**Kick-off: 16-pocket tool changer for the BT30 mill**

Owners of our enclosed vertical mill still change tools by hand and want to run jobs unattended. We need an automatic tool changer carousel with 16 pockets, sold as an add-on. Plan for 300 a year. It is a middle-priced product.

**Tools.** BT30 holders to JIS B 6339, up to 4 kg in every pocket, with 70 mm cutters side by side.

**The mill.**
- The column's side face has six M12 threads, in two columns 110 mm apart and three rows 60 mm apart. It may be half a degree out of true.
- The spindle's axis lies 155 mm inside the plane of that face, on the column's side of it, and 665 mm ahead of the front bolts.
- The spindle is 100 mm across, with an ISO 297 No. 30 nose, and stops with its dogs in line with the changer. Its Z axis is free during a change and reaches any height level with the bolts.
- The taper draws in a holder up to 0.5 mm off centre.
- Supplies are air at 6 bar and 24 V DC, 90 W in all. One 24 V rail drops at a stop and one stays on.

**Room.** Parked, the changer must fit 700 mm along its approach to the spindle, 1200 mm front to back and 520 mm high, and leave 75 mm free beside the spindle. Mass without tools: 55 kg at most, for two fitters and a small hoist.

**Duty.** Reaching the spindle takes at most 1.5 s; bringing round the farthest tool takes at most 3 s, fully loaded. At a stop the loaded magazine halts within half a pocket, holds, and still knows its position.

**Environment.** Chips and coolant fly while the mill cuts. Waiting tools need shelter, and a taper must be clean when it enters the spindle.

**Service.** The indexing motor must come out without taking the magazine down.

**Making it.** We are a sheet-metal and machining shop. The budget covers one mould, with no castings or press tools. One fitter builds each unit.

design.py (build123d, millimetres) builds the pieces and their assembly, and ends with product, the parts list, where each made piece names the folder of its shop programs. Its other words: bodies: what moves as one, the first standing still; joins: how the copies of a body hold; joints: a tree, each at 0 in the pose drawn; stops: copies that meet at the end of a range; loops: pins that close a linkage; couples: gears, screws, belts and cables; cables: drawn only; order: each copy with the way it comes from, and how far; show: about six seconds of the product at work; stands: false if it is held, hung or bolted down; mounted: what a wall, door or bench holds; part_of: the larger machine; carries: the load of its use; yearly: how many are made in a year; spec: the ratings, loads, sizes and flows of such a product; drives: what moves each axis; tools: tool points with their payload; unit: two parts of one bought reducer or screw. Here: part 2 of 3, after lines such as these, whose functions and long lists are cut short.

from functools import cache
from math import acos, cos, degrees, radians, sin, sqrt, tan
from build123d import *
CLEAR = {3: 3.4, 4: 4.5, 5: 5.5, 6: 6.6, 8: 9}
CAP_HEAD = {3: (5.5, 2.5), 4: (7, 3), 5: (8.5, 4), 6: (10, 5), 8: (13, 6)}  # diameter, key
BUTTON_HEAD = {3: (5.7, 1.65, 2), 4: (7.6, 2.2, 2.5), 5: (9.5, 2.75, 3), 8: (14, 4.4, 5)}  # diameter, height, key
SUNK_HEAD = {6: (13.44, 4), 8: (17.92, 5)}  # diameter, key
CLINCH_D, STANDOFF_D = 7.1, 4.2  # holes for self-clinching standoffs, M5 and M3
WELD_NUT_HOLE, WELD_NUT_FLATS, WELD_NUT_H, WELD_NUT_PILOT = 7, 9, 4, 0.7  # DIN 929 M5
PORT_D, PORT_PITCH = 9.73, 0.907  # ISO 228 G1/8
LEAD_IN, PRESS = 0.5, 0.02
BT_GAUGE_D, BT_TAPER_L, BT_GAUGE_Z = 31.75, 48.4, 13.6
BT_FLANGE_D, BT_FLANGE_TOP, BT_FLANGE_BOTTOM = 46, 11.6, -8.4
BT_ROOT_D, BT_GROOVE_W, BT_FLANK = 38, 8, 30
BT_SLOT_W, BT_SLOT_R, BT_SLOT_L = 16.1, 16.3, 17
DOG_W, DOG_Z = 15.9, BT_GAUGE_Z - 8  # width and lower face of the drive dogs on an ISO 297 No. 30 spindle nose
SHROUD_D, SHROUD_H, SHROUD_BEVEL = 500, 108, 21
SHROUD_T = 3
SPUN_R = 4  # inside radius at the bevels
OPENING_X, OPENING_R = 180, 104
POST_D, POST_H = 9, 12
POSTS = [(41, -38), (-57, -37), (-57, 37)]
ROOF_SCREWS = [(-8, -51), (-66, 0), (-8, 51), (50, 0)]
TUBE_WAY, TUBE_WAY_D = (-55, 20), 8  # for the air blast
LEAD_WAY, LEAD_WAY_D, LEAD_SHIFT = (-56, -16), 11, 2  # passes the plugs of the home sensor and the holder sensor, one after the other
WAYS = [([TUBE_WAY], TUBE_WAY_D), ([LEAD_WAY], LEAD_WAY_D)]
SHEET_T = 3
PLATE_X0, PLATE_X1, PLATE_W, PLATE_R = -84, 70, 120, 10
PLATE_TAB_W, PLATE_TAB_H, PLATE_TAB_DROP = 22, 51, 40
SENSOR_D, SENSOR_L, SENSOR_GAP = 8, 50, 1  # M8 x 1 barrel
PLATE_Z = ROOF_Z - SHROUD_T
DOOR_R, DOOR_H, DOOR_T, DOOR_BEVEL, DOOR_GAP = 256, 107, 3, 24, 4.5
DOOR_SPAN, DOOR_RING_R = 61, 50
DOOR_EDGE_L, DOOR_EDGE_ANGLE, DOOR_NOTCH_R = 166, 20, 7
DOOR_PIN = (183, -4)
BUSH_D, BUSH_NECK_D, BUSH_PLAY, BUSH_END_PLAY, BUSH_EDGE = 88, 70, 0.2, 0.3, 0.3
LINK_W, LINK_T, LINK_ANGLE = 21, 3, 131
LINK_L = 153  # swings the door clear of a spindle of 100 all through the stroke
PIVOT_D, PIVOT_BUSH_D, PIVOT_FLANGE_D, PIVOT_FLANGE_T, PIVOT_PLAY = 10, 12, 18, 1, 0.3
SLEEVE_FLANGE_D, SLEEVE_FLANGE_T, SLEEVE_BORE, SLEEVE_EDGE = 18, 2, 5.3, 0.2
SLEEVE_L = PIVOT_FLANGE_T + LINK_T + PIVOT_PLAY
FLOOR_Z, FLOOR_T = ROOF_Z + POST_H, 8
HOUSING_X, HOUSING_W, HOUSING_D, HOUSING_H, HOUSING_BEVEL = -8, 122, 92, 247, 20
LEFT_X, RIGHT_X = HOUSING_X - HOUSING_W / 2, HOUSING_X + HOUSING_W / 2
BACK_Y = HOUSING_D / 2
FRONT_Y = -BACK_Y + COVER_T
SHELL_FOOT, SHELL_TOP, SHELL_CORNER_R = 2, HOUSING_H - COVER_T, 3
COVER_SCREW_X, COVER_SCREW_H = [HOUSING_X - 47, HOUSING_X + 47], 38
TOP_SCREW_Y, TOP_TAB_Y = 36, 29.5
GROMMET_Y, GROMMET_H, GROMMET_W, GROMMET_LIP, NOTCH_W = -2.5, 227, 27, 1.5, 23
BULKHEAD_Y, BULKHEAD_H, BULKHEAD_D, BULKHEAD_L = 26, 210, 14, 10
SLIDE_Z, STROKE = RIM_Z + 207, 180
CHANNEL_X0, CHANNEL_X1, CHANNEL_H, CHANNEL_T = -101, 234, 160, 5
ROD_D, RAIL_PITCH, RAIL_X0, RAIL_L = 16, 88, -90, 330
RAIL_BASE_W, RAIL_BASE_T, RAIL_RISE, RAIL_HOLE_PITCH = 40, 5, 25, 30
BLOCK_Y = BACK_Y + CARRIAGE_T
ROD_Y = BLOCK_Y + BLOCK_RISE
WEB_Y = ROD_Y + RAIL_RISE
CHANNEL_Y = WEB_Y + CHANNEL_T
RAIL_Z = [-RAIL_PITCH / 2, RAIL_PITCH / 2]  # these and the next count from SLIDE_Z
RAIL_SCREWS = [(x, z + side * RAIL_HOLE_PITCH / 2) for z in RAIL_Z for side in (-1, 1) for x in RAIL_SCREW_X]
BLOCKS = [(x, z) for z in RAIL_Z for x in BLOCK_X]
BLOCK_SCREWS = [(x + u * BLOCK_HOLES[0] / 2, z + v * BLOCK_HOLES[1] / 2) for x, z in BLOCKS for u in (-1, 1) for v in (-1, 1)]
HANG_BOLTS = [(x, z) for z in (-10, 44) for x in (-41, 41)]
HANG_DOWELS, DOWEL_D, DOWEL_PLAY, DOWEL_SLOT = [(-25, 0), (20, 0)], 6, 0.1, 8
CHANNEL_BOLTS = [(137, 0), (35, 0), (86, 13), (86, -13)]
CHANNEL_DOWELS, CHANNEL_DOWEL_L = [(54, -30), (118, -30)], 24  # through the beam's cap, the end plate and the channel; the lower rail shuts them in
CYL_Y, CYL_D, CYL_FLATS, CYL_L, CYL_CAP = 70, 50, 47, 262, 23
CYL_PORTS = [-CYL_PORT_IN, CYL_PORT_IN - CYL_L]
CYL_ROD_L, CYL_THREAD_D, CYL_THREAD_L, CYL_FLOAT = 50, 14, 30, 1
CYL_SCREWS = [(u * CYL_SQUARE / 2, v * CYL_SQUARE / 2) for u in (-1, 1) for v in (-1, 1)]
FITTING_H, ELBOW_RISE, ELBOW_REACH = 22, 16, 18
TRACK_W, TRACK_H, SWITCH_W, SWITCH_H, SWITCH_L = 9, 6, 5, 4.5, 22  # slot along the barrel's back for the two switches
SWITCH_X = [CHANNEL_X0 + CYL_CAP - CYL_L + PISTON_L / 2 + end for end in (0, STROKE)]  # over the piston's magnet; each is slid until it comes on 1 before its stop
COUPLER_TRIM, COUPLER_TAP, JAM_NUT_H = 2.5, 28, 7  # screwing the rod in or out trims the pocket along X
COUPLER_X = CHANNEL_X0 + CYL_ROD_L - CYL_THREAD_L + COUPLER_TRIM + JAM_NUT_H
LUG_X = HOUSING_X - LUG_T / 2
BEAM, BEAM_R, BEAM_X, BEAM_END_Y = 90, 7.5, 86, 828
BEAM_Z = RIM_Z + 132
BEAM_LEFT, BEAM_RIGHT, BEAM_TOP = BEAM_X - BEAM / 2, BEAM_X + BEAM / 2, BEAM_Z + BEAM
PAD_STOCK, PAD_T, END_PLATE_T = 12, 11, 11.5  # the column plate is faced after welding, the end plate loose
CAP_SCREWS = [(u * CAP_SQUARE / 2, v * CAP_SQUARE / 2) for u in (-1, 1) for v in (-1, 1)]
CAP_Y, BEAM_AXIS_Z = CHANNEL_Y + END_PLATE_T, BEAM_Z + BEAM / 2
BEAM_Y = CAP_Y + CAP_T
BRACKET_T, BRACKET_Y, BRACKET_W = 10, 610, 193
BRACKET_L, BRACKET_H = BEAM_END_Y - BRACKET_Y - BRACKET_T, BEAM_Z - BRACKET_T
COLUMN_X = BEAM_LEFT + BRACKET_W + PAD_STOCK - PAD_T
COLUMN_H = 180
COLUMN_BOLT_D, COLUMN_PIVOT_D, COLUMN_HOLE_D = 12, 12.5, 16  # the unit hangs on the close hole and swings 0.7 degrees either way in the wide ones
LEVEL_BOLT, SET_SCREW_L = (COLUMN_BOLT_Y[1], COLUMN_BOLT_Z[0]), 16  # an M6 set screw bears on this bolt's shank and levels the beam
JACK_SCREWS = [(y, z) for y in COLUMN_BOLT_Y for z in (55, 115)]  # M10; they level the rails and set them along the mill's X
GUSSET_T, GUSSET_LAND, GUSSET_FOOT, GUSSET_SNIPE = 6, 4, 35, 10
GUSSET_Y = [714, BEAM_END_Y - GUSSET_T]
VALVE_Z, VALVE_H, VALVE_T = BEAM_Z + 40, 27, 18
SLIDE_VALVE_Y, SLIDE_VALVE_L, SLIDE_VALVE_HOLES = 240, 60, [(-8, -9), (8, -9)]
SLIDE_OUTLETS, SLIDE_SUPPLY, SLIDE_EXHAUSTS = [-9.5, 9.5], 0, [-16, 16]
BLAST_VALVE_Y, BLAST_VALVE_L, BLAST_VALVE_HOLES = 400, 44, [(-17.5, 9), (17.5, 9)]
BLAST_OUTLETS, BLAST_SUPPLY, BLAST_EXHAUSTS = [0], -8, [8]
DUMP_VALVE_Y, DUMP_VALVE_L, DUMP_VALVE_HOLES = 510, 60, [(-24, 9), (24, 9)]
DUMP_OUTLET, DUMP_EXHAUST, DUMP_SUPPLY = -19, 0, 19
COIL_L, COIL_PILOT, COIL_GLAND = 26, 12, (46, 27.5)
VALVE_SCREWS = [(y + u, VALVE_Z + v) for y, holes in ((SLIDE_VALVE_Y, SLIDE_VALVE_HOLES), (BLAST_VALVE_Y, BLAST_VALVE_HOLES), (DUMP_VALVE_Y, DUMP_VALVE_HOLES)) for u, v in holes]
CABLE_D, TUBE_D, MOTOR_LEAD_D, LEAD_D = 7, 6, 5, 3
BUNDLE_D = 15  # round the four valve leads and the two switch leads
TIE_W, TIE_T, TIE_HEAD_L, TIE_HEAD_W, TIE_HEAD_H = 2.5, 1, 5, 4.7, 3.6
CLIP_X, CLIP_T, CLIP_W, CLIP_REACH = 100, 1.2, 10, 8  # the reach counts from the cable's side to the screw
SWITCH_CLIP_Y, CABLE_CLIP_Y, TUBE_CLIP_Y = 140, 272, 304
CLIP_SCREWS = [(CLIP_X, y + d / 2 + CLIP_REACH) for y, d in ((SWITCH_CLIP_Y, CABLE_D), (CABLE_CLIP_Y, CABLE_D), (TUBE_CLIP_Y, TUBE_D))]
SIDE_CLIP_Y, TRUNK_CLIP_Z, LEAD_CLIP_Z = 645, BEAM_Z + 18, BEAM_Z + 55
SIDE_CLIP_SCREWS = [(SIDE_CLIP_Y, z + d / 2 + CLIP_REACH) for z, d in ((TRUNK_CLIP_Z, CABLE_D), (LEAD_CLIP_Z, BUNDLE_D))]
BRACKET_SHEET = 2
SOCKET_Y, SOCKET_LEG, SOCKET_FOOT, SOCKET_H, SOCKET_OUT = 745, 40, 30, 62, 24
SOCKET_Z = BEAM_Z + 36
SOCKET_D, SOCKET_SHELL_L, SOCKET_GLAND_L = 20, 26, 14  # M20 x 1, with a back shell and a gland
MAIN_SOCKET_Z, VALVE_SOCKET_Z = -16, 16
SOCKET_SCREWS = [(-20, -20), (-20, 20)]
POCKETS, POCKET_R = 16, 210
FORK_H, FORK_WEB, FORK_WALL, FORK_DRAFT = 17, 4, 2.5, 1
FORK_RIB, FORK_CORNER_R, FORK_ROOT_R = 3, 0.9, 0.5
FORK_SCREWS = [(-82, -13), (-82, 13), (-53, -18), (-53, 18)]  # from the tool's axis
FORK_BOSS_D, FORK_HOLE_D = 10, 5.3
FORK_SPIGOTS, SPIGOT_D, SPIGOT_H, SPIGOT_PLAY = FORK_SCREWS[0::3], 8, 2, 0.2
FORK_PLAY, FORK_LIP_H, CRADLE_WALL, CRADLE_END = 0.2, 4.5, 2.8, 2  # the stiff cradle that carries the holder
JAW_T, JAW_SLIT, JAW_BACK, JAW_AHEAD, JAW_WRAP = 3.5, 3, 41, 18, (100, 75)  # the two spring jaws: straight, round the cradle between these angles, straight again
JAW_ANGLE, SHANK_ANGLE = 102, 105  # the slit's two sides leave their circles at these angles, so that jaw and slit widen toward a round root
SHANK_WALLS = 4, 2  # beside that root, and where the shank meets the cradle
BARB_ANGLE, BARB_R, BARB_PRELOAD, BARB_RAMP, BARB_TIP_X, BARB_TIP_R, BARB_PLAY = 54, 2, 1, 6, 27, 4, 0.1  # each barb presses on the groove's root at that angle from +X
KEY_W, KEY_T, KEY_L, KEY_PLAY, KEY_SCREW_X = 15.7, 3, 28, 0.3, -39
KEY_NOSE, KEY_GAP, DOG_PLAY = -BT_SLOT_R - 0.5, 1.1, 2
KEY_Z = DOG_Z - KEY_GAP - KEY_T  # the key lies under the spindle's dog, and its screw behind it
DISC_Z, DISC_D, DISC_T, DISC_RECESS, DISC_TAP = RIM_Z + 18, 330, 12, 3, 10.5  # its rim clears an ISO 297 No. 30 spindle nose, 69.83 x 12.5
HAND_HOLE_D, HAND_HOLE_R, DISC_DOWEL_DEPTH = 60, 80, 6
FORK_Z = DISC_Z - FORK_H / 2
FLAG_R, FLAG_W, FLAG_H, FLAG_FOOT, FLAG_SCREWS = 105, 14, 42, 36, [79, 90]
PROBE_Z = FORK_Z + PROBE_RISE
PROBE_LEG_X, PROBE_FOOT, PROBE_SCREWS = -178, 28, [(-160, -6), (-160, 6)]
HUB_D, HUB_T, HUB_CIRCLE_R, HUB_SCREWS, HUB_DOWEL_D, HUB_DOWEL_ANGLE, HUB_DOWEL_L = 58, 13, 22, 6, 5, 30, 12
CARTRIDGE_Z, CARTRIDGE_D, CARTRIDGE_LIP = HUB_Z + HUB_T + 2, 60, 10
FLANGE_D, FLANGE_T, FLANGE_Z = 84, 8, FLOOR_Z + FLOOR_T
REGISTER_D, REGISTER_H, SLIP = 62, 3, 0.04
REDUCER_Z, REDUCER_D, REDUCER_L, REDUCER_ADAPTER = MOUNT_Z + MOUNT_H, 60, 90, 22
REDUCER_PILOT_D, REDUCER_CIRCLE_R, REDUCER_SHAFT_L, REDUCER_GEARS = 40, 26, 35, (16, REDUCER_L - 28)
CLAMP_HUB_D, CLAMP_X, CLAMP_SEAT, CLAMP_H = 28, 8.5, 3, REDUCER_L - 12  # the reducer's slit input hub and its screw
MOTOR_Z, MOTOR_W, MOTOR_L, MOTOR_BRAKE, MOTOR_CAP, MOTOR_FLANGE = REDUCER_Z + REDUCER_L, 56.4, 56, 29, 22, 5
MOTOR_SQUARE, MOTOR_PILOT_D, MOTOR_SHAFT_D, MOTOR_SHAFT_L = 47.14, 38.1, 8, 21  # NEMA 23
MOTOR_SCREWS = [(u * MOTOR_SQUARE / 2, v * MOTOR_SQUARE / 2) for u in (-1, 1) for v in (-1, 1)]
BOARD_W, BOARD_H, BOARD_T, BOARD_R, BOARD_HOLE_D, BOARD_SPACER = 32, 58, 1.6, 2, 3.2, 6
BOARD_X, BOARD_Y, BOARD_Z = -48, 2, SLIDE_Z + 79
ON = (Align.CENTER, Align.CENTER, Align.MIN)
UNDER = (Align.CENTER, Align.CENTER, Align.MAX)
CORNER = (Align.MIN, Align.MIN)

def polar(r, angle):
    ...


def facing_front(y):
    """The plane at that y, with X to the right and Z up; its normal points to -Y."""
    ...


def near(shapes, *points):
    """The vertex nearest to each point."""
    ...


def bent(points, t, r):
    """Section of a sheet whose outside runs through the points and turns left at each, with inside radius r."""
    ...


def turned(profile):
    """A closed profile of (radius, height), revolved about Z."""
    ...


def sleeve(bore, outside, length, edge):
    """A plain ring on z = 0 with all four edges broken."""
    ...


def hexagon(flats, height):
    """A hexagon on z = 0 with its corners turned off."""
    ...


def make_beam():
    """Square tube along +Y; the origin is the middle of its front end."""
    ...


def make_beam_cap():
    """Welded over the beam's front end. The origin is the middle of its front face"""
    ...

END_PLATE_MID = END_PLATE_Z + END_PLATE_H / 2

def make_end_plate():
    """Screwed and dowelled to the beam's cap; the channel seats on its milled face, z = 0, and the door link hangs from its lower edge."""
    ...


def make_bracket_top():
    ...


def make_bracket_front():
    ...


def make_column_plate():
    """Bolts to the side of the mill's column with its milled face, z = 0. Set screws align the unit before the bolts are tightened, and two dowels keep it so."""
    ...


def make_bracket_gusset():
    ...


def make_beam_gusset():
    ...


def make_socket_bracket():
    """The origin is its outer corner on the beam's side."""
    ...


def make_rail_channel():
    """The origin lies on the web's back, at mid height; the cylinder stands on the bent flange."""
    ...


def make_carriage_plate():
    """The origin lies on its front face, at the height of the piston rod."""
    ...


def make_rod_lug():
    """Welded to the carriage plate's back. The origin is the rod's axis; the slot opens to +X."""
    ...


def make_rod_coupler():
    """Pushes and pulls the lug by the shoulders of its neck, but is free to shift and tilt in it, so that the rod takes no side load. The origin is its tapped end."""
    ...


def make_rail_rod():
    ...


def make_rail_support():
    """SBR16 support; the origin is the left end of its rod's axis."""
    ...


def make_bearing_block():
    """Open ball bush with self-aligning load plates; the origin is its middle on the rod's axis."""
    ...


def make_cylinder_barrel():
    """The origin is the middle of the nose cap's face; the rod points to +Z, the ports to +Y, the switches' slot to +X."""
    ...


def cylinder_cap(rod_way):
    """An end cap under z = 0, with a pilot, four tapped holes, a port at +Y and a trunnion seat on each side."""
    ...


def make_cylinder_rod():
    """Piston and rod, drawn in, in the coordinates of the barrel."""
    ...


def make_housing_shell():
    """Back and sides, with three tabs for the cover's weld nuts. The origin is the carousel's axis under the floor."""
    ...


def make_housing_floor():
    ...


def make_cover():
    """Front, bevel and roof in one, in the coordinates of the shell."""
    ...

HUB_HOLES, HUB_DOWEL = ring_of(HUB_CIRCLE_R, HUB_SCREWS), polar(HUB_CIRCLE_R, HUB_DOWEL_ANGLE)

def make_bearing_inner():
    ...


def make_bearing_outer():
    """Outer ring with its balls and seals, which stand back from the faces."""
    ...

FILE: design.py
def make_reducer_input():
    """Sun pinion and the clamp hub for the motor's shaft."""
    hub, bore, top, floor = CLAMP_HUB_D / 2, MOTOR_SHAFT_D / 2, REDUCER_L - 4, REDUCER_L - MOTOR_SHAFT_L - 2
    high = REDUCER_GEARS[1]
    with BuildPart() as pinion:
        add(turned([(0, high - 15.95), (4, high - 15.95), (4, high + 0.5), (hub, high + 0.5), (hub, top), (bore, top), (bore, floor), (0, floor)]))
        with Locations((0, 0, floor)):
            Box(hub, 1, top - floor, align=(Align.MIN, Align.CENTER, Align.MIN), mode=Mode.SUBTRACT)
        with Locations(facing_front(-hub)), Locations((CLAMP_X, CLAMP_H)):
            CounterBoreHole(CLEAR[4] / 2, 3.75, hub - CLAMP_SEAT, hub)
            Hole(4 / 2)
    return pinion.part


def motor_section():
    """NEMA 23 frame with room for the screws' heads at its corners."""
    with BuildSketch() as section:
        Rectangle(MOTOR_W, MOTOR_W)
        with Locations(*[(x * 1.2, y * 1.2) for x, y in MOTOR_SCREWS]):
            RectangleRounded(19, 19, 4.5, mode=Mode.SUBTRACT)
    return section.sketch


def make_motor_stator():
    """The origin is the flange's face; the shaft points down."""
    with BuildPart() as stator:
        with BuildSketch():
            RectangleRounded(MOTOR_W, MOTOR_W, 4)
            with Locations(*MOTOR_SCREWS):
                Circle(2.55, mode=Mode.SUBTRACT)
        extrude(amount=MOTOR_FLANGE)
        extrude(motor_section(), amount=MOTOR_L, dir=(0, 0, 1))
        Cylinder(MOTOR_PILOT_D / 2, 1.6, align=UNDER)
        with Locations((0, 0, 10)):
            Cylinder(19.3, 36, align=ON, mode=Mode.SUBTRACT)
        Hole(MOTOR_SHAFT_D / 2 + 0.02)
    return stator.part


def make_motor_rotor():
    shaft = MOTOR_SHAFT_D / 2
    return turned([(0, -MOTOR_SHAFT_L), (shaft - LEAD_IN, -MOTOR_SHAFT_L), (shaft, LEAD_IN - MOTOR_SHAFT_L), (shaft, 10.05), (19, 10.05), (19, 45.95), (shaft, 45.95),
                   (shaft, MOTOR_L + MOTOR_BRAKE + 6), (0, MOTOR_L + MOTOR_BRAKE + 6)])


def make_motor_brake():
    """Springs shut it whenever the motor's supply is off."""
    with BuildPart() as brake:
        extrude(motor_section(), amount=MOTOR_BRAKE, dir=(0, 0, 1))
        Hole(MOTOR_SHAFT_D / 2 + 0.05)
    return brake.part


def make_motor_driver():
    """The motor's finned rear cap, with the encoder, the driver and an angled plug."""
    with BuildPart() as cap:
        extrude(motor_section(), amount=MOTOR_CAP, dir=(0, 0, 1))
        Cylinder(MOTOR_SHAFT_D / 2 + 0.5, 7, align=ON, mode=Mode.SUBTRACT)
        with Locations((0, 0, MOTOR_CAP)), GridLocations(6, 0, 5, 1):
            Box(3, MOTOR_W, 4, align=UNDER, mode=Mode.SUBTRACT)
        with Locations((0, -MOTOR_W / 2 - 5, 0)):
            Box(16, 10, 12, align=ON)
    return cap.part


# ---------------------------------------------------------------- disc and forks


def on_disc(points):
    """Points of one fork, repeated for every pocket."""
    turns = [radians(360 * k / POCKETS) for k in range(POCKETS)]
    return [((POCKET_R + x) * cos(a) - y * sin(a), (POCKET_R + x) * sin(a) + y * cos(a)) for a in turns for x, y in points]


def make_disc():
    """The forks hang under it; the hub sits in the recess on top. The origin is the middle of its underside."""
    with BuildPart() as disc:
        Cylinder(DISC_D / 2, DISC_T, align=ON)
        with Locations((0, 0, DISC_T)):
            Hole(HUB_D / 2, DISC_RECESS)
        chamfer(disc.faces().sort_by(Axis.Z)[-1].inner_wires()[0].edges(), LEAD_IN)
        with Locations(*HUB_HOLES):
            Hole(CLEAR[6] / 2)
        with Locations((*HUB_DOWEL, DISC_T - DISC_RECESS)):  # blind, so that the dowel can't drop out
            Hole((HUB_DOWEL_D + DOWEL_PLAY) / 2, DISC_DOWEL_DEPTH)
        with PolarLocations(HAND_HOLE_R, 2, start_angle=90):  # way in to the home sensor, the nozzle and the posts' screws
            Hole(HAND_HOLE_D / 2)
        with Locations(*on_disc(FORK_SCREWS)):
            Cylinder(5 / 2, DISC_TAP, align=ON, mode=Mode.SUBTRACT)
        with Locations(*on_disc(FORK_SPIGOTS)):
            Cylinder((SPIGOT_D + SPIGOT_PLAY) / 2, SPIGOT_H + LEAD_IN, align=ON, mode=Mode.SUBTRACT)
        with Locations(*[(-r, 0, DISC_T) for r in FLAG_SCREWS]):
            Hole(4 / 2, DISC_TAP)
    return disc.part


GROOVE_LAND = BT_GROOVE_W / 2 - (BT_FLANGE_D - BT_ROOT_D) / 2 * tan(radians(BT_FLANK))  # half the width of the groove's root
CRADLE_R = BT_FLANGE_D / 2 + 2 * FORK_PLAY + CRADLE_WALL
JAW_INNER_R = CRADLE_R + JAW_SLIT
JAW_OUTER_R = JAW_INNER_R + JAW_T
FORK_BACK = FORK_SCREWS[0][0] - FORK_BOSS_D / 2
KEY_STOP = KEY_NOSE - KEY_L - KEY_PLAY / 2


def pocket_section():
    """Upper half of the room for a BT30 flange as (radius, height): a lip with the groove's flank, then the cradle's wall."""
    slope, draft = tan(radians(BT_FLANK)), tan(radians(FORK_DRAFT))
    lip, wall, top = BT_ROOT_D / 2 + FORK_PLAY, CRADLE_R - CRADLE_WALL, FORK_LIP_H / 2
    return [(0, 0), (lip, 0), (lip + GROOVE_LAND * draft, GROOVE_LAND), (lip + (top - GROOVE_LAND) / slope, top), (wall, top),
            (wall + FORK_H / 2 * draft, top + FORK_H / 2), (0, top + FORK_H / 2)]


def both_sides(points):
    """An outline that is symmetric about X, counterclockwise, from its points at +Y taken along +X."""
    return [(x, -y) for x, y in points] + points[::-1]


def on_tangent(r, angle, along=0):
    """A point on the tangent to the circle r at that angle, so far along it toward +X."""
    return Vector(polar(r, angle)) + Vector(polar(along, angle - 90))


def on_flank(r, x, angle=JAW_WRAP[0]):
    """The point at x on the tangent to the circle r at that angle."""
    return x, (r - x * cos(radians(angle))) / sin(radians(angle))


def fork_outline():
    """Shank and cradle, with a long jaw slit from them on each side."""
    back, front = JAW_WRAP
    corner, horn = on_flank(JAW_OUTER_R, FORK_BACK), (CRADLE_END, sqrt(CRADLE_R**2 - CRADLE_END**2))
    root, across_jaw, across_shank = on_tangent(JAW_INNER_R, JAW_ANGLE, -JAW_BACK), Vector(polar(1, JAW_ANGLE)), Vector(polar(1, SHANK_ANGLE))
    root_r = (root.dot(across_shank) - CRADLE_R) / (1 + across_jaw.dot(across_shank))  # the round touches both sides of the slit
    with BuildSketch() as outline:
        with BuildLine():
            Line((CRADLE_END, 0), horn)
            RadiusArc(horn, on_tangent(CRADLE_R, SHANK_ANGLE), -CRADLE_R)
            shank = Line(on_tangent(CRADLE_R, SHANK_ANGLE), root - (across_jaw + across_shank) * root_r)
            TangentArc(shank @ 1, root, tangent=shank % 1)
            Line(root, on_tangent(JAW_INNER_R, JAW_ANGLE))
            CenterArc((0, 0), JAW_INNER_R, JAW_ANGLE, front - JAW_ANGLE)
            jaw = Line(on_tangent(JAW_INNER_R, front), on_tangent(JAW_INNER_R, front, JAW_AHEAD))
            tip = JernArc(jaw @ 1, jaw % 1, JAW_T / 2, 180)
            Line(tip @ 1, on_tangent(JAW_OUTER_R, front))
            CenterArc((0, 0), JAW_OUTER_R, front, back - front)
            Polyline(on_tangent(JAW_OUTER_R, back), corner, (FORK_BACK, 0))
            mirror(about=Plane.XZ)
        make_face()
        fillet(outline.vertices().group_by(Axis.X)[0].filter_by(lambda v: abs(v.Y) > 1), FORK_BOSS_D / 2)
    return outline.sketch


def fork_barb():
    """Half of the barb on the jaw at +Y, as moulded: a seated holder bends it out by its preload. A steep back keeps the holder, and a long ramp lets it in."""
    x, y = polar(BT_ROOT_D / 2 + BARB_R, BARB_ANGLE)
    crest = Vector(x, y - BARB_PRELOAD) + Vector(polar(BARB_R, BARB_RAMP - 90))
    nose, tip = ((u, crest.Y + (u - crest.X) * tan(radians(BARB_RAMP))) for u in (x - BARB_R, BARB_TIP_X))
    jaw, flank = JAW_INNER_R + JAW_T / 2, FORK_WEB / 2 - GROOVE_LAND + BARB_PLAY
    with BuildPart() as barb:
        with BuildSketch() as outline:
            Polygon(nose, tip, on_flank(jaw, tip[0], JAW_WRAP[1]), on_flank(jaw, nose[0], JAW_WRAP[1]), align=None)
            fillet(near(outline.vertices(), nose), BARB_R)
            fillet(near(outline.vertices(), tip), BARB_TIP_R)
        extrude(amount=FORK_WEB / 2, taper=FORK_DRAFT)
        top = barb.faces().sort_by(Axis.Z)[-1]
        chamfer(top.edges(), flank / tan(radians(BT_FLANK)), flank, reference=top)
    return barb.part


def fork_half():
    """All of the fork that lies on one side of its parting."""
    half = FORK_H / 2
    with BuildSketch(Plane.XY.offset(FORK_WEB / 2)) as pockets:  # cored out between the walls, the screws' bosses and the rib behind the key
        Polygon(*both_sides([on_flank(JAW_OUTER_R - FORK_WALL, x) for x in (FORK_BACK + FORK_WALL, KEY_STOP - FORK_RIB)]), align=None)
        Polygon(*both_sides([on_flank(CRADLE_R - wall, x, SHANK_ANGLE) for x, wall in zip((KEY_STOP, -CRADLE_R / 2), SHANK_WALLS)]), align=None)
        with Locations(*FORK_SCREWS):
            Circle(FORK_BOSS_D / 2 + 0.3, mode=Mode.SUBTRACT)
        with Locations((FORK_PLAY, 0)):
            Circle(CRADLE_R, mode=Mode.SUBTRACT)
    with BuildPart() as coring:
        for pocket in pockets.sketch.faces().sort_by(SortBy.AREA)[-2:]:
            rounded = Face(pocket.outer_wire().offset_2d(-FORK_CORNER_R).offset_2d(FORK_CORNER_R))
            extrude(rounded, amount=half, dir=(0, 0, 1), taper=-FORK_DRAFT)
        fillet(coring.edges().group_by(Axis.Z)[0], FORK_ROOT_R)
    barb = fork_barb()
    with BuildPart() as fork:
        extrude(fork_outline(), amount=half, taper=FORK_DRAFT)
        add(coring.part, mode=Mode.SUBTRACT)
        with Locations((FORK_PLAY, 0)):  # the holder seats against the lip's back
            add(turned(pocket_section()), mode=Mode.SUBTRACT)
        add([barb, barb.mirror(Plane.XZ)])
    return fork.part


@cache
def make_fork():
    """Moulded, parted in the plane of the holder's groove. The origin is the tool's axis in that plane; the jaws open to +X.

    The preloaded jaws press the holder back into the cradle; it goes in with about 60 N and comes out with 50 N, at 0.8 % strain."""
    with BuildPart() as fork:
        add(fork_half())
        mirror(about=Plane.XY)
        for x, z, width in ((KEY_STOP, KEY_Z, KEY_W + KEY_PLAY), (KEY_SCREW_X, KEY_Z + KEY_T, DOG_W + 2 * DOG_PLAY)):  # seat for the key, and room for the dog above it
            with BuildSketch(Plane.XY.offset(z)), Locations((x, 0)):
                Rectangle(KEY_L + 2, width, align=(Align.MIN, Align.CENTER))
            extrude(amount=FORK_H / 2, taper=-FORK_DRAFT, mode=Mode.SUBTRACT)
        with Locations(*[(x, y, FORK_H / 2) for x, y in FORK_SPIGOTS]):  # spigots that locate it in the disc
            Cone(SPIGOT_D / 2, SPIGOT_D / 2 - SPIGOT_H * tan(radians(FORK_DRAFT)), SPIGOT_H, align=ON)
        with Locations(*FORK_SCREWS), Locations(Rot(0, 0, 0), Rot(180, 0, 0)):
            Cone(FORK_HOLE_D / 2, FORK_HOLE_D / 2 + FORK_H * tan(radians(FORK_DRAFT)), FORK_H, align=ON, mode=Mode.SUBTRACT)
        with Locations((KEY_SCREW_X, 0)):
            Hole(CLEAR[4] / 2)
    return fork.part


def make_fork_key():
    """Enters one drive slot of the holder below the spindle's dog, so that the slots stay in line with the dogs."""
    with BuildPart() as key:
        with BuildSketch() as outline:
            with Locations((KEY_NOSE, 0)):
                Rectangle(KEY_L, KEY_W, align=(Align.MAX, Align.CENTER))
            fillet(outline.vertices(), 1.5)
            with Locations((KEY_SCREW_X, 0)):
                Circle(4 / 2, mode=Mode.SUBTRACT)
        extrude(amount=KEY_T)
    return key.part


def make_home_flag():
    """In the coordinates of the disc's top, turned to +X."""
    back = FLAG_R + SHEET_T
    with BuildPart() as flag:
        with BuildSketch(Plane.XZ):
            add(bent([(back - FLAG_FOOT, 0), (back, 0), (back, FLAG_H)], SHEET_T, SHEET_T))
        extrude(amount=FLAG_W / 2, both=True)
        with Locations(*[(r, 0) for r in FLAG_SCREWS]):
            Hole(CLEAR[4] / 2)
    return flag.part


def make_tool_holder():
    """BT30 collet chuck with its pull stud; the origin is the middle of its groove."""
    flange, root, gauge = BT_FLANGE_D / 2, BT_ROOT_D / 2, BT_GAUGE_D / 2
    land, tip = GROOVE_LAND, BT_GAUGE_Z + BT_TAPER_L
    with BuildPart() as holder:
        add(turned([(0, -46), (14, -46), (17, -43), (17, -26), (14, -26), (14, BT_FLANGE_BOTTOM), (flange, BT_FLANGE_BOTTOM), (flange, -BT_GROOVE_W / 2), (root, -land),
                    (root, land), (flange, BT_GROOVE_W / 2), (flange, BT_FLANGE_TOP), (gauge, BT_FLANGE_TOP), (gauge, BT_GAUGE_Z), (gauge - BT_TAPER_L * 7 / 48, tip),
                    (8.25, tip), (8.25, tip + 5), (3.5, tip + 5), (3.5, tip + 16), (5.5, tip + 18), (5.5, tip + 22), (4.5, tip + 23), (0, tip + 23)]))
        for side in (-1, 1):
            with BuildSketch(Plane.YZ.offset(side * BT_SLOT_R)), Locations((0, BT_FLANGE_TOP)):
                SlotOverall(2 * BT_SLOT_L, BT_SLOT_W, rotation=90)
            extrude(amount=side * flange, mode=Mode.SUBTRACT)
    return holder.part


# ---------------------------------------------------------------- shroud and door


def bowl(radius, height, bevel, wall, bore):
    """A spun bowl that hangs from z = 0, with a bevelled edge."""
    with BuildPart() as shell:
        with BuildSketch(Plane.XZ):
            add(bent([(radius, -height), (radius, -bevel), (radius - bevel, 0), (bore / 2, 0)], wall, SPUN_R))
        revolve(axis=Axis.Z)
    return shell.part


SHROUD_BORE = CARTRIDGE_D + 1


def make_shroud():
    with BuildPart() as shroud:
        add(bowl(SHROUD_D / 2, SHROUD_H, SHROUD_BEVEL, SHROUD_T, SHROUD_BORE))
        with BuildSketch(), Locations((OPENING_X + OPENING_R, 0)):  # opening for the spindle
            SlotCenterToCenter(2 * OPENING_R, 2 * OPENING_R)
        extrude(amount=-SHROUD_H, mode=Mode.SUBTRACT)
        for points, d in ((POSTS, CLEAR[5]), (ROOF_SCREWS + PROBE_SCREWS, CLEAR[3]), *WAYS):
            with Locations(*points):
                Hole(d / 2)
    return shroud.part


def make_shroud_plate():
    """Spreads the posts' load under the roof. The origin is the middle of its bore, level with its top."""
    x0, x1 = PLATE_X0 + 2 * SHEET_T, PLATE_X1 - 2 * SHEET_T
    with BuildPart() as plate:
        with BuildSketch(), Locations(((x0 + x1) / 2, 0)):
            RectangleRounded(x1 - x0, PLATE_W, PLATE_R)
        extrude(amount=-SHEET_T)
        with BuildSketch(Plane.XZ):
            add(bent([(PLATE_X1, -PLATE_TAB_H), (PLATE_X1, 0), (PLATE_X0, 0), (PLATE_X0, -PLATE_TAB_H)], SHEET_T, SHEET_T))
        extrude(amount=PLATE_TAB_W / 2, both=True)
        fillet(plate.edges().filter_by(Axis.X).group_by(Axis.Z)[0], SHEET_T)
        for points, d in (([(0, 0)], SHROUD_BORE), (POSTS, CLEAR[5]), (ROOF_SCREWS, 3), *WAYS):
            with Locations(*points):
                Hole(d / 2)
        with Locations(Plane.YZ), Locations((0, -PLATE_TAB_DROP)):
            Hole(SENSOR_D / 2)
    return plate.part


def make_sensor_bracket():
    """Carries the holder sensor. In the coordinates of the roof's underside."""
    with BuildPart() as bracket:
        with BuildSketch(Plane.XZ):
            add(bent([(PROBE_LEG_X + PROBE_FOOT, 0), (PROBE_LEG_X, 0), (PROBE_LEG_X, PROBE_Z - PLATE_Z - SENSOR_D)], SHEET_T, SHEET_T))
        extrude(amount=PLATE_TAB_W / 2, both=True)
        fillet(bracket.edges().filter_by(Axis.X).group_by(Axis.Z)[0], SHEET_T)
        with Locations(*PROBE_SCREWS):
            Hole(3 / 2)
        with Locations(Plane.YZ.offset(PROBE_LEG_X)), Locations((0, PROBE_Z - PLATE_Z)):
            Hole(SENSOR_D / 2)
    return bracket.part


def door_edge():
    """The door's near edge from the rim inward: bevel's top, corner, start of the notch, the notch's centre."""
    top = Vector(polar(DOOR_R - DOOR_BEVEL, -DOOR_SPAN / 2))
    along = Vector(polar(1, -DOOR_EDGE_ANGLE))
    corner = top - along * DOOR_EDGE_L
    reach = DOOR_RING_R + DOOR_NOTCH_R
    centre = Vector(polar(reach, -DOOR_EDGE_ANGLE - degrees(acos((corner.dot(along) - DOOR_NOTCH_R) / reach))))
    return [(p.X, p.Y) for p in (top, corner, centre + along * DOOR_NOTCH_R, centre)]


def make_door():
    """A sector of a second, slightly larger bowl, on a hub ring. The origin is the middle of the ring's top."""
    edge = [polar(2 * DOOR_R, -DOOR_SPAN / 2), *door_edge()]
    with BuildPart() as door:
        add(bowl(DOOR_R, DOOR_H, DOOR_BEVEL, DOOR_T, BUSH_NECK_D + BUSH_PLAY))
        with BuildSketch():
            Polygon((0, 0), *edge[::-1], *[(x, -y) for x, y in edge], align=None)
            Circle(DOOR_RING_R)
            with Locations(edge[-1], (edge[-1][0], -edge[-1][1])):  # notch that clears the front post
                Circle(DOOR_NOTCH_R, mode=Mode.SUBTRACT)
        extrude(amount=-DOOR_H, mode=Mode.INTERSECT)
        with Locations(DOOR_PIN):
            Hole(CLINCH_D / 2)
    return door.part


BUSH_FLANGE = (POST_H - DOOR_T - BUSH_END_PLAY) / 2


def make_door_bush():
    """Half of the door's bearing; two lie neck to neck between the roof and the floor."""
    bore, neck, rim, top, c = (CARTRIDGE_D + BUSH_PLAY) / 2, BUSH_NECK_D / 2, BUSH_D / 2, POST_H / 2, BUSH_EDGE
    return turned([(bore + c, 0), (rim - c, 0), (rim, c), (rim, BUSH_FLANGE - c), (rim - c, BUSH_FLANGE), (neck, BUSH_FLANGE), (neck, top - c), (neck - c, top),
                   (bore + c, top), (bore, top - c), (bore, c)])


def make_door_link():
    with BuildPart() as link:
        with BuildSketch():
            SlotCenterPoint((LINK_L / 2, 0), (0, 0), LINK_W)
            with Locations((0, 0), (LINK_L, 0)):
                Circle(PIVOT_BUSH_D / 2, mode=Mode.SUBTRACT)
        extrude(amount=LINK_T)
    return link.part


def make_pivot_sleeve():
    """Clamped by its screw, so that the link's bush stays free. The origin is its small end."""
    bore, pin, rim, top, c = SLEEVE_BORE / 2, (PIVOT_D - SLIP) / 2, SLEEVE_FLANGE_D / 2, SLEEVE_L + SLEEVE_FLANGE_T, SLEEVE_EDGE
    return turned([(bore, 0), (pin - c, 0), (pin, c), (pin, SLEEVE_L), (rim, SLEEVE_L), (rim, top - c), (rim - c, top), (bore, top)])


def make_pivot_bush():
    bore, seat, rim = PIVOT_D / 2 + 0.02, PIVOT_BUSH_D / 2 + PRESS, PIVOT_FLANGE_D / 2
    return turned([(bore, 0), (rim, 0), (rim, PIVOT_FLANGE_T), (seat, PIVOT_FLANGE_T), (seat, PIVOT_FLANGE_T + LINK_T - 0.3), (seat - 0.3, PIVOT_FLANGE_T + LINK_T),
                   (bore, PIVOT_FLANGE_T + LINK_T)])


# ---------------------------------------------------------------- bought air and electric parts


def port_stub():
    """A G1/8 male thread under z = 0."""
    return turned([(0, 0), (PORT_D / 2, 0), (PORT_D / 2, -5.5), (PORT_D / 2 - 0.5, -6), (0, -6)])


def make_push_in_fitting():
    with BuildPart() as fitting:
        add(port_stub())
        add(hexagon(14, 15))
        add(turned([(0, 15), (6, 15), (6, 18), (4.2, 18), (4.2, 20), (5.2, 20), (5.2, FITTING_H - 0.4), (4.8, FITTING_H), (0, FITTING_H)]))
        with Locations((0, 0, FITTING_H)):
            CounterBoreHole(2.25, TUBE_D / 2 + 0.1, 17, FITTING_H + 6)
    return fitting.part


def swivel_fitting(ways):
    """Push-in elbow or tee on a G1/8 stem; its tubes leave along X."""
    with BuildPart() as fitting:
        add(port_stub())
        add(hexagon(13, 5))
        Cylinder(5, ELBOW_RISE, align=ON)
        with Locations((0, 0, ELBOW_RISE)):
            Sphere(5.8)
        for way in ways:
            with BuildSketch(Plane.YZ), Locations((0, ELBOW_RISE)):
                Circle(6)
            extrude(amount=way * ELBOW_REACH)
        with Locations(*[Plane(origin=(way * ELBOW_REACH, 0, ELBOW_RISE), z_dir=(way, 0, 0)) for way in ways]):
            CounterBoreHole(2.25, TUBE_D / 2 + 0.1, 14, ELBOW_REACH + 2)
        with Locations((0, 0, ELBOW_RISE)):
            Hole(2, ELBOW_RISE + 6)
    return fitting.part


def make_push_in_elbow():
    return swivel_fitting([1])


def make_push_in_tee():
    return swivel_fitting([-1, 1])


def make_silencer():
    with BuildPart() as silencer:
        add(port_stub())
        add(hexagon(12, 4))
        Cone(5.5, 4, 8, align=ON)
    return silencer.part


def make_exhaust_throttle():
    """A silencer with a needle screw and its lock nut; it sets the slide's speed."""
    with BuildPart() as throttle:
        add(port_stub())
        add(hexagon(12, 4))
        Cylinder(5, 10, align=ON)
        with Locations((0, 0, 10)):
            add(hexagon(8, 3))
            Cylinder(2, 8, align=ON)
        with Locations((0, 0, 18)):
            Cylinder(4, 4, align=ON)
    return throttle.part


def make_bulkhead_body():
    """Push-in outside, G1/8 inside; the origin is the wall's outer face."""
    with BuildPart() as body:
        add(hexagon(19, 6))
        Cylinder(BULKHEAD_D / 2, BULKHEAD_L, align=UNDER)
        Cylinder(6, 12, align=ON)
        with Locations((0, 0, 12)):
            CounterBoreHole(2.25, TUBE_D / 2 + 1.2, 12, 12 + BULKHEAD_L)
        with Locations((0, 0, 4)):  # groove that keeps the collar
            Cylinder(TUBE_D / 2 + 1.8, 2, align=ON, mode=Mode.SUBTRACT)
        with Locations((0, 0, -BULKHEAD_L)):
            Cylinder(PORT_D / 2, 8, align=ON, mode=Mode.SUBTRACT)
    return body.part


def make_bulkhead_collar():
    bore, stem = TUBE_D / 2 + 0.1, TUBE_D / 2 + 1.2
    return turned([(bore, 0), (stem, 0), (stem, 4), (stem + 0.6, 6), (stem, 6), (stem, 12), (6, 12), (9.5, 15), (9.5, 17.2), (8.7, 18), (bore, 18)])


def solenoid_valve(length, holes, outlets, inlets, coils):
    """Spool along X, outlets at +Y, supply and exhausts at -Y, a coil with its plug at each end in coils; it lies on z = 0."""
    with BuildPart() as valve:
        Box(length, VALVE_H, VALVE_T, align=ON)
        with Locations((0, 0, VALVE_T / 2)):
            Box(length + 10, VALVE_H - 1, VALVE_T - 1)
        for end in coils:
            with Locations((end * (length + COIL_PILOT) / 2, 0, VALVE_T / 2)):
                Box(COIL_PILOT, VALVE_H - 1, VALVE_T - 1)
            with Locations((end * (length / 2 + COIL_PILOT + COIL_L / 2), COIL_L / 2 - 1, VALVE_T / 2)):
                Box(COIL_L, 2 * COIL_L, VALVE_T - 0.4)
            with BuildSketch(Plane.YZ.offset(end * (length / 2 + COIL_GLAND[0]))), Locations((COIL_GLAND[1], VALVE_T / 2)):
                Circle(6.5)
                Circle(MOTOR_LEAD_D / 2, mode=Mode.SUBTRACT)
            extrude(amount=-10 * end)
        with Locations(*holes):
            Hole(3.3 / 2)
        with Locations(*[Plane(origin=(x, side * VALVE_H / 2, VALVE_T / 2), z_dir=(0, side, 0)) for side, xs in ((1, outlets), (-1, inlets)) for x in xs]):
            Hole(PORT_D / 2, 8)
    return valve.part


def make_slide_valve():
    return solenoid_valve(SLIDE_VALVE_L, SLIDE_VALVE_HOLES, SLIDE_OUTLETS, [SLIDE_SUPPLY, *SLIDE_EXHAUSTS], (-1, 1))


def make_blast_valve():
    return solenoid_valve(BLAST_VALVE_L, BLAST_VALVE_HOLES, BLAST_OUTLETS, [BLAST_SUPPLY, *BLAST_EXHAUSTS], (1,))


def make_dump_valve():
    """All its ports lie at -Y; a needle screw on top sets how slowly it fills the lines."""
    with BuildPart() as valve:
        add(solenoid_valve(DUMP_VALVE_L, DUMP_VALVE_HOLES, [], [DUMP_OUTLET, DUMP_EXHAUST, DUMP_SUPPLY], (1,)))
        with Locations(Plane(origin=(0, VALVE_H / 2, VALVE_T / 2), z_dir=(0, 1, 0))):
            add(hexagon(10, 4))
            Cylinder(3, 10, align=ON)
    return valve.part


def make_blast_nozzle():
    """Screws into its tab from behind, at z = 0, and blows along +Z; the tube comes in along X."""
    with BuildPart() as nozzle:
        add(turned([(0, -16), (6, -16), (6, 0), (SENSOR_D / 2, 0), (SENSOR_D / 2, 8), (2, 18), (0, 18)]))
        with Locations((0, 0, -4)):
            add(hexagon(13, 4))
        with BuildSketch(Plane.YZ), Locations((0, -10)):
            Circle(5.5)
        extrude(amount=ELBOW_REACH)
        with Locations(Plane(origin=(ELBOW_REACH, 0, -10), z_dir=(1, 0, 0))):
            Hole(TUBE_D / 2 + 0.1, ELBOW_REACH + 2)
        with Locations((0, 0, 18)):
            Hole(0.75, 28)
    return nozzle.part


def make_sensor():
    """Threaded barrel; its sensing face is z = 0 and its lead leaves at the top."""
    with BuildPart() as sensor:
        Cylinder(SENSOR_D / 2, SENSOR_L, align=ON)
        chamfer(sensor.edges().filter_by(GeomType.CIRCLE), LEAD_IN)
    return sensor.part


def make_cylinder_switch():
    """Lies along X with its outer face at y = 0; its screw spreads it in the barrel's slot, and its lead leaves at +X."""
    with BuildPart() as switch:
        Box(SWITCH_L, SWITCH_H, SWITCH_W, align=(Align.CENTER, Align.MAX, Align.CENTER))
        with Locations(Plane(origin=(3 - SWITCH_L / 2, 0, 0), z_dir=(0, 1, 0))):
            Hole(1.25, 1)
    return switch.part


def make_grommet():
    """Slides into the side wall's notch; the origin is the cable's axis on the wall's outer face."""
    rise = SHELL_TOP - GROMMET_H
    with BuildPart() as grommet:
        for width, x0, x1 in ((GROMMET_W, -0.6, 0), (NOTCH_W, 0, SHEET_T), (GROMMET_W, SHEET_T, SHEET_T + GROMMET_LIP)):
            with BuildSketch(Plane.YZ.offset(x0)):
                Circle(width / 2)
                Rectangle(width, rise, align=(Align.CENTER, Align.MIN))
                Circle(CABLE_D / 2, mode=Mode.SUBTRACT)
            extrude(amount=x1 - x0)
    return grommet.part


def way_grommet(hole, line, length):
    """Lines a hole of that size and depth round a tube or lead; its flange lies on z = 0, and a barb snaps out beyond the far face."""
    bore, seat, rim = line / 2, hole / 2, hole / 2 + 1.5
    return turned([(bore, -length - 2), (seat - 0.4, -length - 2), (seat + 0.5, -length), (seat, -length), (seat, 0), (rim, 0), (rim, 1.5), (bore, 1.5)])


def lead_grommet(length):
    """The same round the two sensor leads, side by side along X."""
    with BuildPart() as grommet:
        add(way_grommet(LEAD_WAY_D, 0, length))
        with Locations((LEAD_SHIFT, 0), (-LEAD_SHIFT, 0)):
            Hole(LEAD_D / 2)
    return grommet.part


def make_cable_tie():
    """Drawn tight round the trunk cable, which runs along Y; its head bears on the grommet and takes the pull of the loop."""
    r = CABLE_D / 2
    with BuildPart() as tie:
        with Locations((-r - TIE_T / 2, 0, -r - TIE_HEAD_H / 2)):
            Box(TIE_HEAD_L, TIE_HEAD_W, TIE_HEAD_H)
            fillet(tie.edges().filter_by(Axis.Z), TIE_HEAD_L / 5)
            fillet(tie.faces().sort_by(Axis.Z)[0].edges(), TIE_T / 3)
            Box(2 * TIE_T, TIE_W + 0.6, TIE_HEAD_H, mode=Mode.SUBTRACT)
            Box(TIE_T, TIE_W, TIE_HEAD_H)  # the tail, cut flush
        with BuildSketch(Plane.XZ):
            for size, mode in ((r + TIE_T, Mode.ADD), (r, Mode.SUBTRACT)):
                Circle(size, mode=mode)
                Rectangle(size, size, align=(Align.MAX, Align.MAX), mode=mode)
        extrude(amount=TIE_W / 2, both=True)
    return tie.part


def p_clip(d):
    """The cable runs along X above the origin; the screw stands at +Y."""
    with BuildPart() as clip:
        with BuildSketch(Plane.YZ):
            Rectangle(d / 2 + CLIP_REACH + 5, 2 * CLIP_T, align=CORNER)
            with Locations((0, d / 2 + CLIP_T)):
                Circle(d / 2 + CLIP_T)
                Circle(d / 2, mode=Mode.SUBTRACT)
        extrude(amount=CLIP_W / 2, both=True)
        with Locations((0, d / 2 + CLIP_REACH)):
            Hole(4.4 / 2)
    return clip.part


def panel_socket(cable):
    """Its flange lies under z = 0, and the mill's plug comes from +Z. A back shell encloses the terminals, and its gland seals and grips the cable."""
    r, end = SOCKET_D / 2, -SOCKET_SHELL_L - SOCKET_GLAND_L
    with BuildPart() as socket:
        add(turned([(0, -SOCKET_SHELL_L), (r + 1.5, -SOCKET_SHELL_L), (r + 1.5, -2.5), (r + 3, -2.5), (r + 3, 0), (r, 0), (r, 12.5), (r - 0.5, 13), (r - 1.5, 13), (r - 1.5, 2), (0, 2)]))
        with Locations((0, 0, end)):
            add(hexagon(22, SOCKET_GLAND_L))
            Cylinder(cable / 2, SOCKET_GLAND_L, align=ON, mode=Mode.SUBTRACT)
    return socket.part


def board_plug(width, depth, height, shift=0):
    """A keyed header with its plug, on the board's top."""
    with BuildPart() as plug:
        with Locations((0, shift)):
            Box(width, depth, height, align=ON)
        chamfer(plug.edges().filter_by(Axis.Z).group_by(Axis.Y)[0], 0.6)
    return plug.part

# ---------------------------------------------------------------- fasteners


def screw(d, length, head, key, socket):
    """A head's profile on a shank that points to -Z, with a hexagon socket."""
    with BuildPart() as part:
        add(turned([(0, -length), (0.38 * d, -length), (d / 2, 0.12 * d - length), *head]))
        with BuildSketch(Plane.XY.offset(head[-1][1])):
            RegularPolygon(key / 2, 6, major_radius=False)
        extrude(amount=-socket, mode=Mode.SUBTRACT)
    return part.part


@cache
def cap_screw(d, length):
    r, key = CAP_HEAD[d][0] / 2, CAP_HEAD[d][1]
    return screw(d, length, [(d / 2, 0), (r, 0), (r, 0.9 * d), (r - 0.08 * d, d), (0, d)], key, 0.55 * d)


@cache
def button_screw(d, length):
    across, height, key = BUTTON_HEAD[d]
    r = across / 2
    with BuildPart() as part:
        with BuildSketch(Plane.XZ):
            with BuildLine():
                Polyline((0.42 * r, height), (0, height), (0, -length), (0.38 * d, -length), (d / 2, 0.12 * d - length), (d / 2, 0), (r, 0), (r, 0.15 * height))
                RadiusArc((r, 0.15 * height), (0.42 * r, height), -1.2 * r)
            make_face()
        revolve(axis=Axis.Z)
        with BuildSketch(Plane.XY.offset(height)):
            RegularPolygon(key / 2, 6, major_radius=False)
        extrude(amount=-0.6 * height, mode=Mode.SUBTRACT)
    return part.part


@cache
def sunk_screw(d, length):
    r, key = SUNK_HEAD[d][0] / 2, SUNK_HEAD[d][1]
    return screw(d, length, [(d / 2, d / 2 - r), (r, 0), (0, 0)], key, 0.44 * d)


def set_screw(d, key):
    return screw(d, SET_SCREW_L, [(d / 2, 0), (0, 0)], key, 0.39 * SET_SCREW_L)


def thin_nut(thread, flats, height):
    with BuildPart() as nut:
        add(hexagon(flats, height))
        Hole(thread / 2)
    return nut.part


def dowel(d, length):
    with BuildPart() as pin:
        Cylinder(d / 2, length, align=ON)
        chamfer(pin.edges().filter_by(GeomType.CIRCLE), d / 10)
    return pin.part


def make_weld_nut():
    with BuildPart() as nut:
        add(hexagon(WELD_NUT_FLATS, WELD_NUT_H))
        Cylinder(WELD_NUT_HOLE / 2 - 0.1, WELD_NUT_PILOT, align=UNDER)
        Hole(5 / 2)
    return nut.part


def make_standoff():
    with BuildPart() as standoff:
        Cylinder(STANDOFF_D / 2, BRACKET_SHEET + BOARD_SPACER, align=ON)
        Hole(3 / 2)
    return standoff.part


def make_clinch_nut():
    """A standoff as long as the door is thick, its head clinched flush into the underside, so that it passes over the shroud's roof."""
    with BuildPart() as nut:
        Cylinder(CLINCH_D / 2, DOOR_T, align=ON)
        Hole(5 / 2)
    return nut.part


# ---------------------------------------------------------------- assembly

# Turns that point a piece's +Z that way
FRONT, BACK, DOWN, LEFT, RIGHT = Rot(90, 0, 0), Rot(-90, 0, 0), Rot(180, 0, 0), Rot(0, -90, 0), Location(Plane.YZ)
CYLINDER = Pos(CHANNEL_X0, CYL_Y, SLIDE_Z) * RIGHT
COLUMN = Pos(COLUMN_X, BRACKET_Y + BRACKET_T, BRACKET_H - COLUMN_H) * RIGHT
BOARD = Pos(BOARD_X, BOARD_Y, BOARD_Z) * FRONT
BULKHEAD = Pos(LEFT_X, BULKHEAD_Y, FLOOR_Z + BULKHEAD_H) * LEFT
FORKS = [Rot(0, 0, 360 * k / POCKETS) * Pos(POCKET_R, 0, FORK_Z) for k in range(POCKETS)]
HOLDERS = 4  # the customer's tools, in the first four pockets
PORT_X, OUTLET_Z, INLET_Z = BEAM_RIGHT + VALVE_T / 2, VALVE_Z + VALVE_H / 2, VALVE_Z - VALVE_H / 2
OUTLET_Y = [SLIDE_VALVE_Y + y for y in SLIDE_OUTLETS] + [BLAST_VALVE_Y + y for y in BLAST_OUTLETS]
SOCKET_X, SWITCH_Y = BEAM_RIGHT + SOCKET_OUT, CYL_Y + CYL_D / 2 + TRACK_H
HOME_X, NOZZLE_X = SENSOR_GAP - FLAG_R, PLATE_X1 - SHEET_T

if __name__ == "__main__":
    gusset, rod, support, block, fitting, elbow = make_bracket_gusset(), make_rail_rod(), make_rail_support(), make_bearing_block(), make_push_in_fitting(), make_push_in_elbow()
    inner, outer, bush, pivot_bush, pivot_sleeve = make_bearing_inner(), make_bearing_outer(), make_door_bush(), make_pivot_bush(), make_pivot_sleeve()
    fork, key, holder, switch, sensor_nut = make_fork(), make_fork_key(), make_tool_holder(), make_cylinder_switch(), thin_nut(SENSOR_D, 13, 4)
    throttle, silencer, hang_dowel, post, standoff = make_exhaust_throttle(), make_silencer(), dowel(DOWEL_D, 12), sleeve(5.3, POST_D, POST_H, 0.2), make_standoff()
    jack_screw, channel_dowel, weld_nut, socket_nut, cable_clip = set_screw(10, 5), dowel(DOWEL_D, CHANNEL_DOWEL_L), make_weld_nut(), thin_nut(SOCKET_D, 23, 2), p_clip(CABLE_D)

    assembly = Compound(children=[
        Pos(BEAM_X, BEAM_Y, BEAM_AXIS_Z) * make_beam(),  # Beam-1
        Pos(BEAM_X, CAP_Y, BEAM_AXIS_Z) * FRONT * make_beam_cap(),  # Beam cap-1
        Pos(BEAM_LEFT, BRACKET_Y + BRACKET_T, BRACKET_H) * make_bracket_top(),  # Bracket top-1
        Pos(BEAM_LEFT, BRACKET_Y + BRACKET_T, 0) * FRONT * make_bracket_front(),  # Bracket front-1
        COLUMN * make_column_plate(),  # Column plate-1
        *[Pos(COLUMN_X - PAD_T, y + GUSSET_T, BRACKET_H) * FRONT * gusset for y in GUSSET_Y],  # Bracket gusset
        Pos(BEAM_X - BRACKET_T / 2, BRACKET_Y, BEAM_Z) * RIGHT * make_beam_gusset(),  # Beam gusset-1
        *[COLUMN * Pos(y, z, -SET_SCREW_L) * DOWN * jack_screw for y, z in JACK_SCREWS],  # Jack screw
        COLUMN * Pos(LEVEL_BOLT[0], LEVEL_BOLT[1] - COLUMN_BOLT_D / 2 - SET_SCREW_L, -PAD_T / 2) * FRONT * set_screw(6, 3),  # Levelling screw-1
        Pos(BEAM_X, CHANNEL_Y, END_PLATE_MID) * FRONT * make_end_plate(),  # End plate-1
        *[Pos(BEAM_X + u, CHANNEL_Y, BEAM_AXIS_Z + v) * FRONT * sunk_screw(8, 20) for u, v in CAP_SCREWS],  # End plate screw
        *[Pos(x, BEAM_Y, SLIDE_Z + z) * FRONT * channel_dowel for x, z in CHANNEL_DOWELS],  # Channel dowel

        Pos(0, CHANNEL_Y, SLIDE_Z) * make_rail_channel(),  # Rail channel-1
        *[Pos(x, WEB_Y, SLIDE_Z + z) * FRONT * button_screw(8, 16) for x, z in CHANNEL_BOLTS],  # Channel bolt
        *[Pos(RAIL_X0, ROD_Y, SLIDE_Z + z) * rod for z in RAIL_Z],  # Guide rod
        *[Pos(RAIL_X0, ROD_Y, SLIDE_Z + z) * support for z in RAIL_Z],  # Rod support
        *[Pos(x, WEB_Y - RAIL_BASE_T, SLIDE_Z + z) * FRONT * cap_screw(5, 20) for x, z in RAIL_SCREWS],  # Rail screw
        CYLINDER * make_cylinder_barrel(),  # Cylinder barrel-1
        CYLINDER * cylinder_cap(True),  # Cylinder nose cap-1
        CYLINDER * Pos(0, 0, -CYL_L) * Rot(0, 180, 0) * cylinder_cap(False),  # Cylinder tail cap-1
        CYLINDER * make_cylinder_rod(),  # Piston rod-1
        *[CYLINDER * Pos(u, v, CHANNEL_T) * cap_screw(6, 16) for u, v in CYL_SCREWS],  # Cylinder screw
        *[Pos(CHANNEL_X0 + x, CYL_Y, SLIDE_Z + CYL_FLATS / 2) * fitting for x in CYL_PORTS],  # Port fitting
        *[Pos(x, SWITCH_Y, SLIDE_Z) * switch for x in SWITCH_X],  # Cylinder switch
        Pos(COUPLER_X, CYL_Y, SLIDE_Z) * LEFT * thin_nut(CYL_THREAD_D, 21, JAM_NUT_H),  # Jam nut-1
        Pos(COUPLER_X, CYL_Y, SLIDE_Z) * RIGHT * make_rod_coupler(),  # Rod coupler-1

        Pos(0, BACK_Y, SLIDE_Z) * make_carriage_plate(),  # Carriage plate-1
        Pos(LUG_X, CYL_Y, SLIDE_Z) * RIGHT * make_rod_lug(),  # Rod lug-1
        *[Pos(x, ROD_Y, SLIDE_Z + z) * block for x, z in BLOCKS],  # Bearing block
        *[Pos(x, BACK_Y, SLIDE_Z + z) * FRONT * sunk_screw(6, 16) for x, z in BLOCK_SCREWS],  # Block screw
        *[Pos(x, BLOCK_Y, SLIDE_Z + z) * FRONT * hang_dowel for x, z in HANG_DOWELS],  # Carriage dowel

        Pos(BEAM_RIGHT, SLIDE_VALVE_Y, VALVE_Z) * RIGHT * make_slide_valve(),  # Slide valve-1
        Pos(BEAM_RIGHT, BLAST_VALVE_Y, VALVE_Z) * RIGHT * make_blast_valve(),  # Blast valve-1
        Pos(BEAM_RIGHT, DUMP_VALVE_Y, VALVE_Z) * RIGHT * make_dump_valve(),  # Dump valve-1
        *[Pos(BEAM_RIGHT + VALVE_T, y, z) * RIGHT * cap_screw(3, 25) for y, z in VALVE_SCREWS],  # Valve screw
        *[Pos(PORT_X, y, OUTLET_Z) * Rot(0, 0, 90) * fitting for y in OUTLET_Y],  # Outlet fitting
        Pos(PORT_X, SLIDE_VALVE_Y + SLIDE_SUPPLY, INLET_Z) * DOWN * elbow,  # Supply elbow-1
        Pos(PORT_X, DUMP_VALVE_Y + DUMP_OUTLET, INLET_Z) * Rot(0, 0, -90) * DOWN * elbow,  # Supply elbow-2
        Pos(PORT_X, DUMP_VALVE_Y + DUMP_SUPPLY, INLET_Z) * DOWN * elbow,  # Supply elbow-3
        Pos(PORT_X, BLAST_VALVE_Y + BLAST_SUPPLY, INLET_Z) * Rot(180, 0, -90) * make_push_in_tee(),  # Supply tee-1
        *[Pos(PORT_X, SLIDE_VALVE_Y + y, INLET_Z) * DOWN * throttle for y in SLIDE_EXHAUSTS],  # Exhaust throttle
        *[Pos(PORT_X, y, INLET_Z) * DOWN * silencer for y in (BLAST_VALVE_Y + BLAST_EXHAUSTS[0], DUMP_VALVE_Y + DUMP_EXHAUST)],  # Silencer
        Pos(BEAM_RIGHT, SOCKET_Y, SOCKET_Z) * make_socket_bracket(),  # Socket bracket-1
        *[Pos(BEAM_RIGHT + BRACKET_SHEET, SOCKET_Y + y, SOCKET_Z + z) * RIGHT * button_screw(4, 8) for y, z in SOCKET_SCREWS],  # Socket bracket screw
        Pos(SOCKET_X, SOCKET_Y - BRACKET_SHEET, SOCKET_Z + MAIN_SOCKET_Z) * BACK * panel_socket(CABLE_D),  # Main socket-1
        Pos(SOCKET_X, SOCKET_Y - BRACKET_SHEET, SOCKET_Z + VALVE_SOCKET_Z) * BACK * panel_socket(BUNDLE_D),  # Valve socket-1
        *[Pos(SOCKET_X, SOCKET_Y, SOCKET_Z + z) * BACK * socket_nut for z in (MAIN_SOCKET_Z, VALVE_SOCKET_Z)],  # Socket nut
        *[Pos(CLIP_X, y, BEAM_TOP) * cable_clip for y in (SWITCH_CLIP_Y, CABLE_CLIP_Y)],  # Cable clip
        Pos(CLIP_X, TUBE_CLIP_Y, BEAM_TOP) * p_clip(TUBE_D),  # Tube clip-1
        *[Pos(x, y, BEAM_TOP + 2 * CLIP_T) * button_screw(4, 8) for x, y in CLIP_SCREWS],  # Clip screw
        Pos(BEAM_RIGHT, SIDE_CLIP_Y, TRUNK_CLIP_Z) * RIGHT * cable_clip,  # Cable clip-3
        Pos(BEAM_RIGHT, SIDE_CLIP_Y, LEAD_CLIP_Z) * RIGHT * p_clip(BUNDLE_D),  # Lead clip-1
        *[Pos(BEAM_RIGHT + 2 * CLIP_T, y, z) * RIGHT * button_screw(4, 8) for y, z in SIDE_CLIP_SCREWS],  # Side clip screw

        Pos(0, 0, FLOOR_Z) * make_housing_floor(),  # Housing floor-1
        Pos(0, 0, FLOOR_Z) * make_housing_shell(),  # Housing shell-1
        Pos(0, 0, FLOOR_Z) * make_cover(),  # Cover-1
        *[Pos(x, -BACK_Y, FLOOR_Z + COVER_SCREW_H) * FRONT * button_screw(5, 10) for x in COVER_SCREW_X],  # Cover screw
        Pos(HOUSING_X, TOP_SCREW_Y, FLOOR_Z + HOUSING_H) * button_screw(5, 10),  # Top screw-1
        *[Pos(x, FRONT_Y + SHEET_T, FLOOR_Z + COVER_SCREW_H) * BACK * weld_nut for x in COVER_SCREW_X],  # Weld nut
        Pos(HOUSING_X, TOP_SCREW_Y, FLOOR_Z + SHELL_TOP - SHEET_T) * DOWN * weld_nut,  # Weld nut-3
        *[Pos(x, BACK_Y - SHEET_T, SLIDE_Z + z) * FRONT * cap_screw(6, 10) for x, z in HANG_BOLTS],  # Housing bolt
        Pos(LEFT_X, GROMMET_Y, FLOOR_Z + GROMMET_H) * make_grommet(),  # Grommet-1
        Pos(LEFT_X + SHEET_T + GROMMET_LIP + TIE_HEAD_W / 2, GROMMET_Y, FLOOR_Z + GROMMET_H) * Rot(0, 0, 90) * make_cable_tie(),  # Cable tie-1
        Pos(*TUBE_WAY, FLANGE_Z) * way_grommet(TUBE_WAY_D, TUBE_D, FLOOR_T),  # Floor tube grommet-1
        Pos(*LEAD_WAY, FLANGE_Z) * lead_grommet(FLOOR_T),  # Floor lead grommet-1
        BULKHEAD * make_bulkhead_body(),  # Bulkhead fitting-1
        BULKHEAD * make_bulkhead_collar(),  # Bulkhead collar-1
        BULKHEAD * Pos(0, 0, -SHEET_T) * DOWN * thin_nut(BULKHEAD_D, 17, 4),  # Bulkhead nut-1
        BULKHEAD * Pos(0, 0, -BULKHEAD_L) * Rot(0, 180, 0) * elbow,  # Blast elbow-1
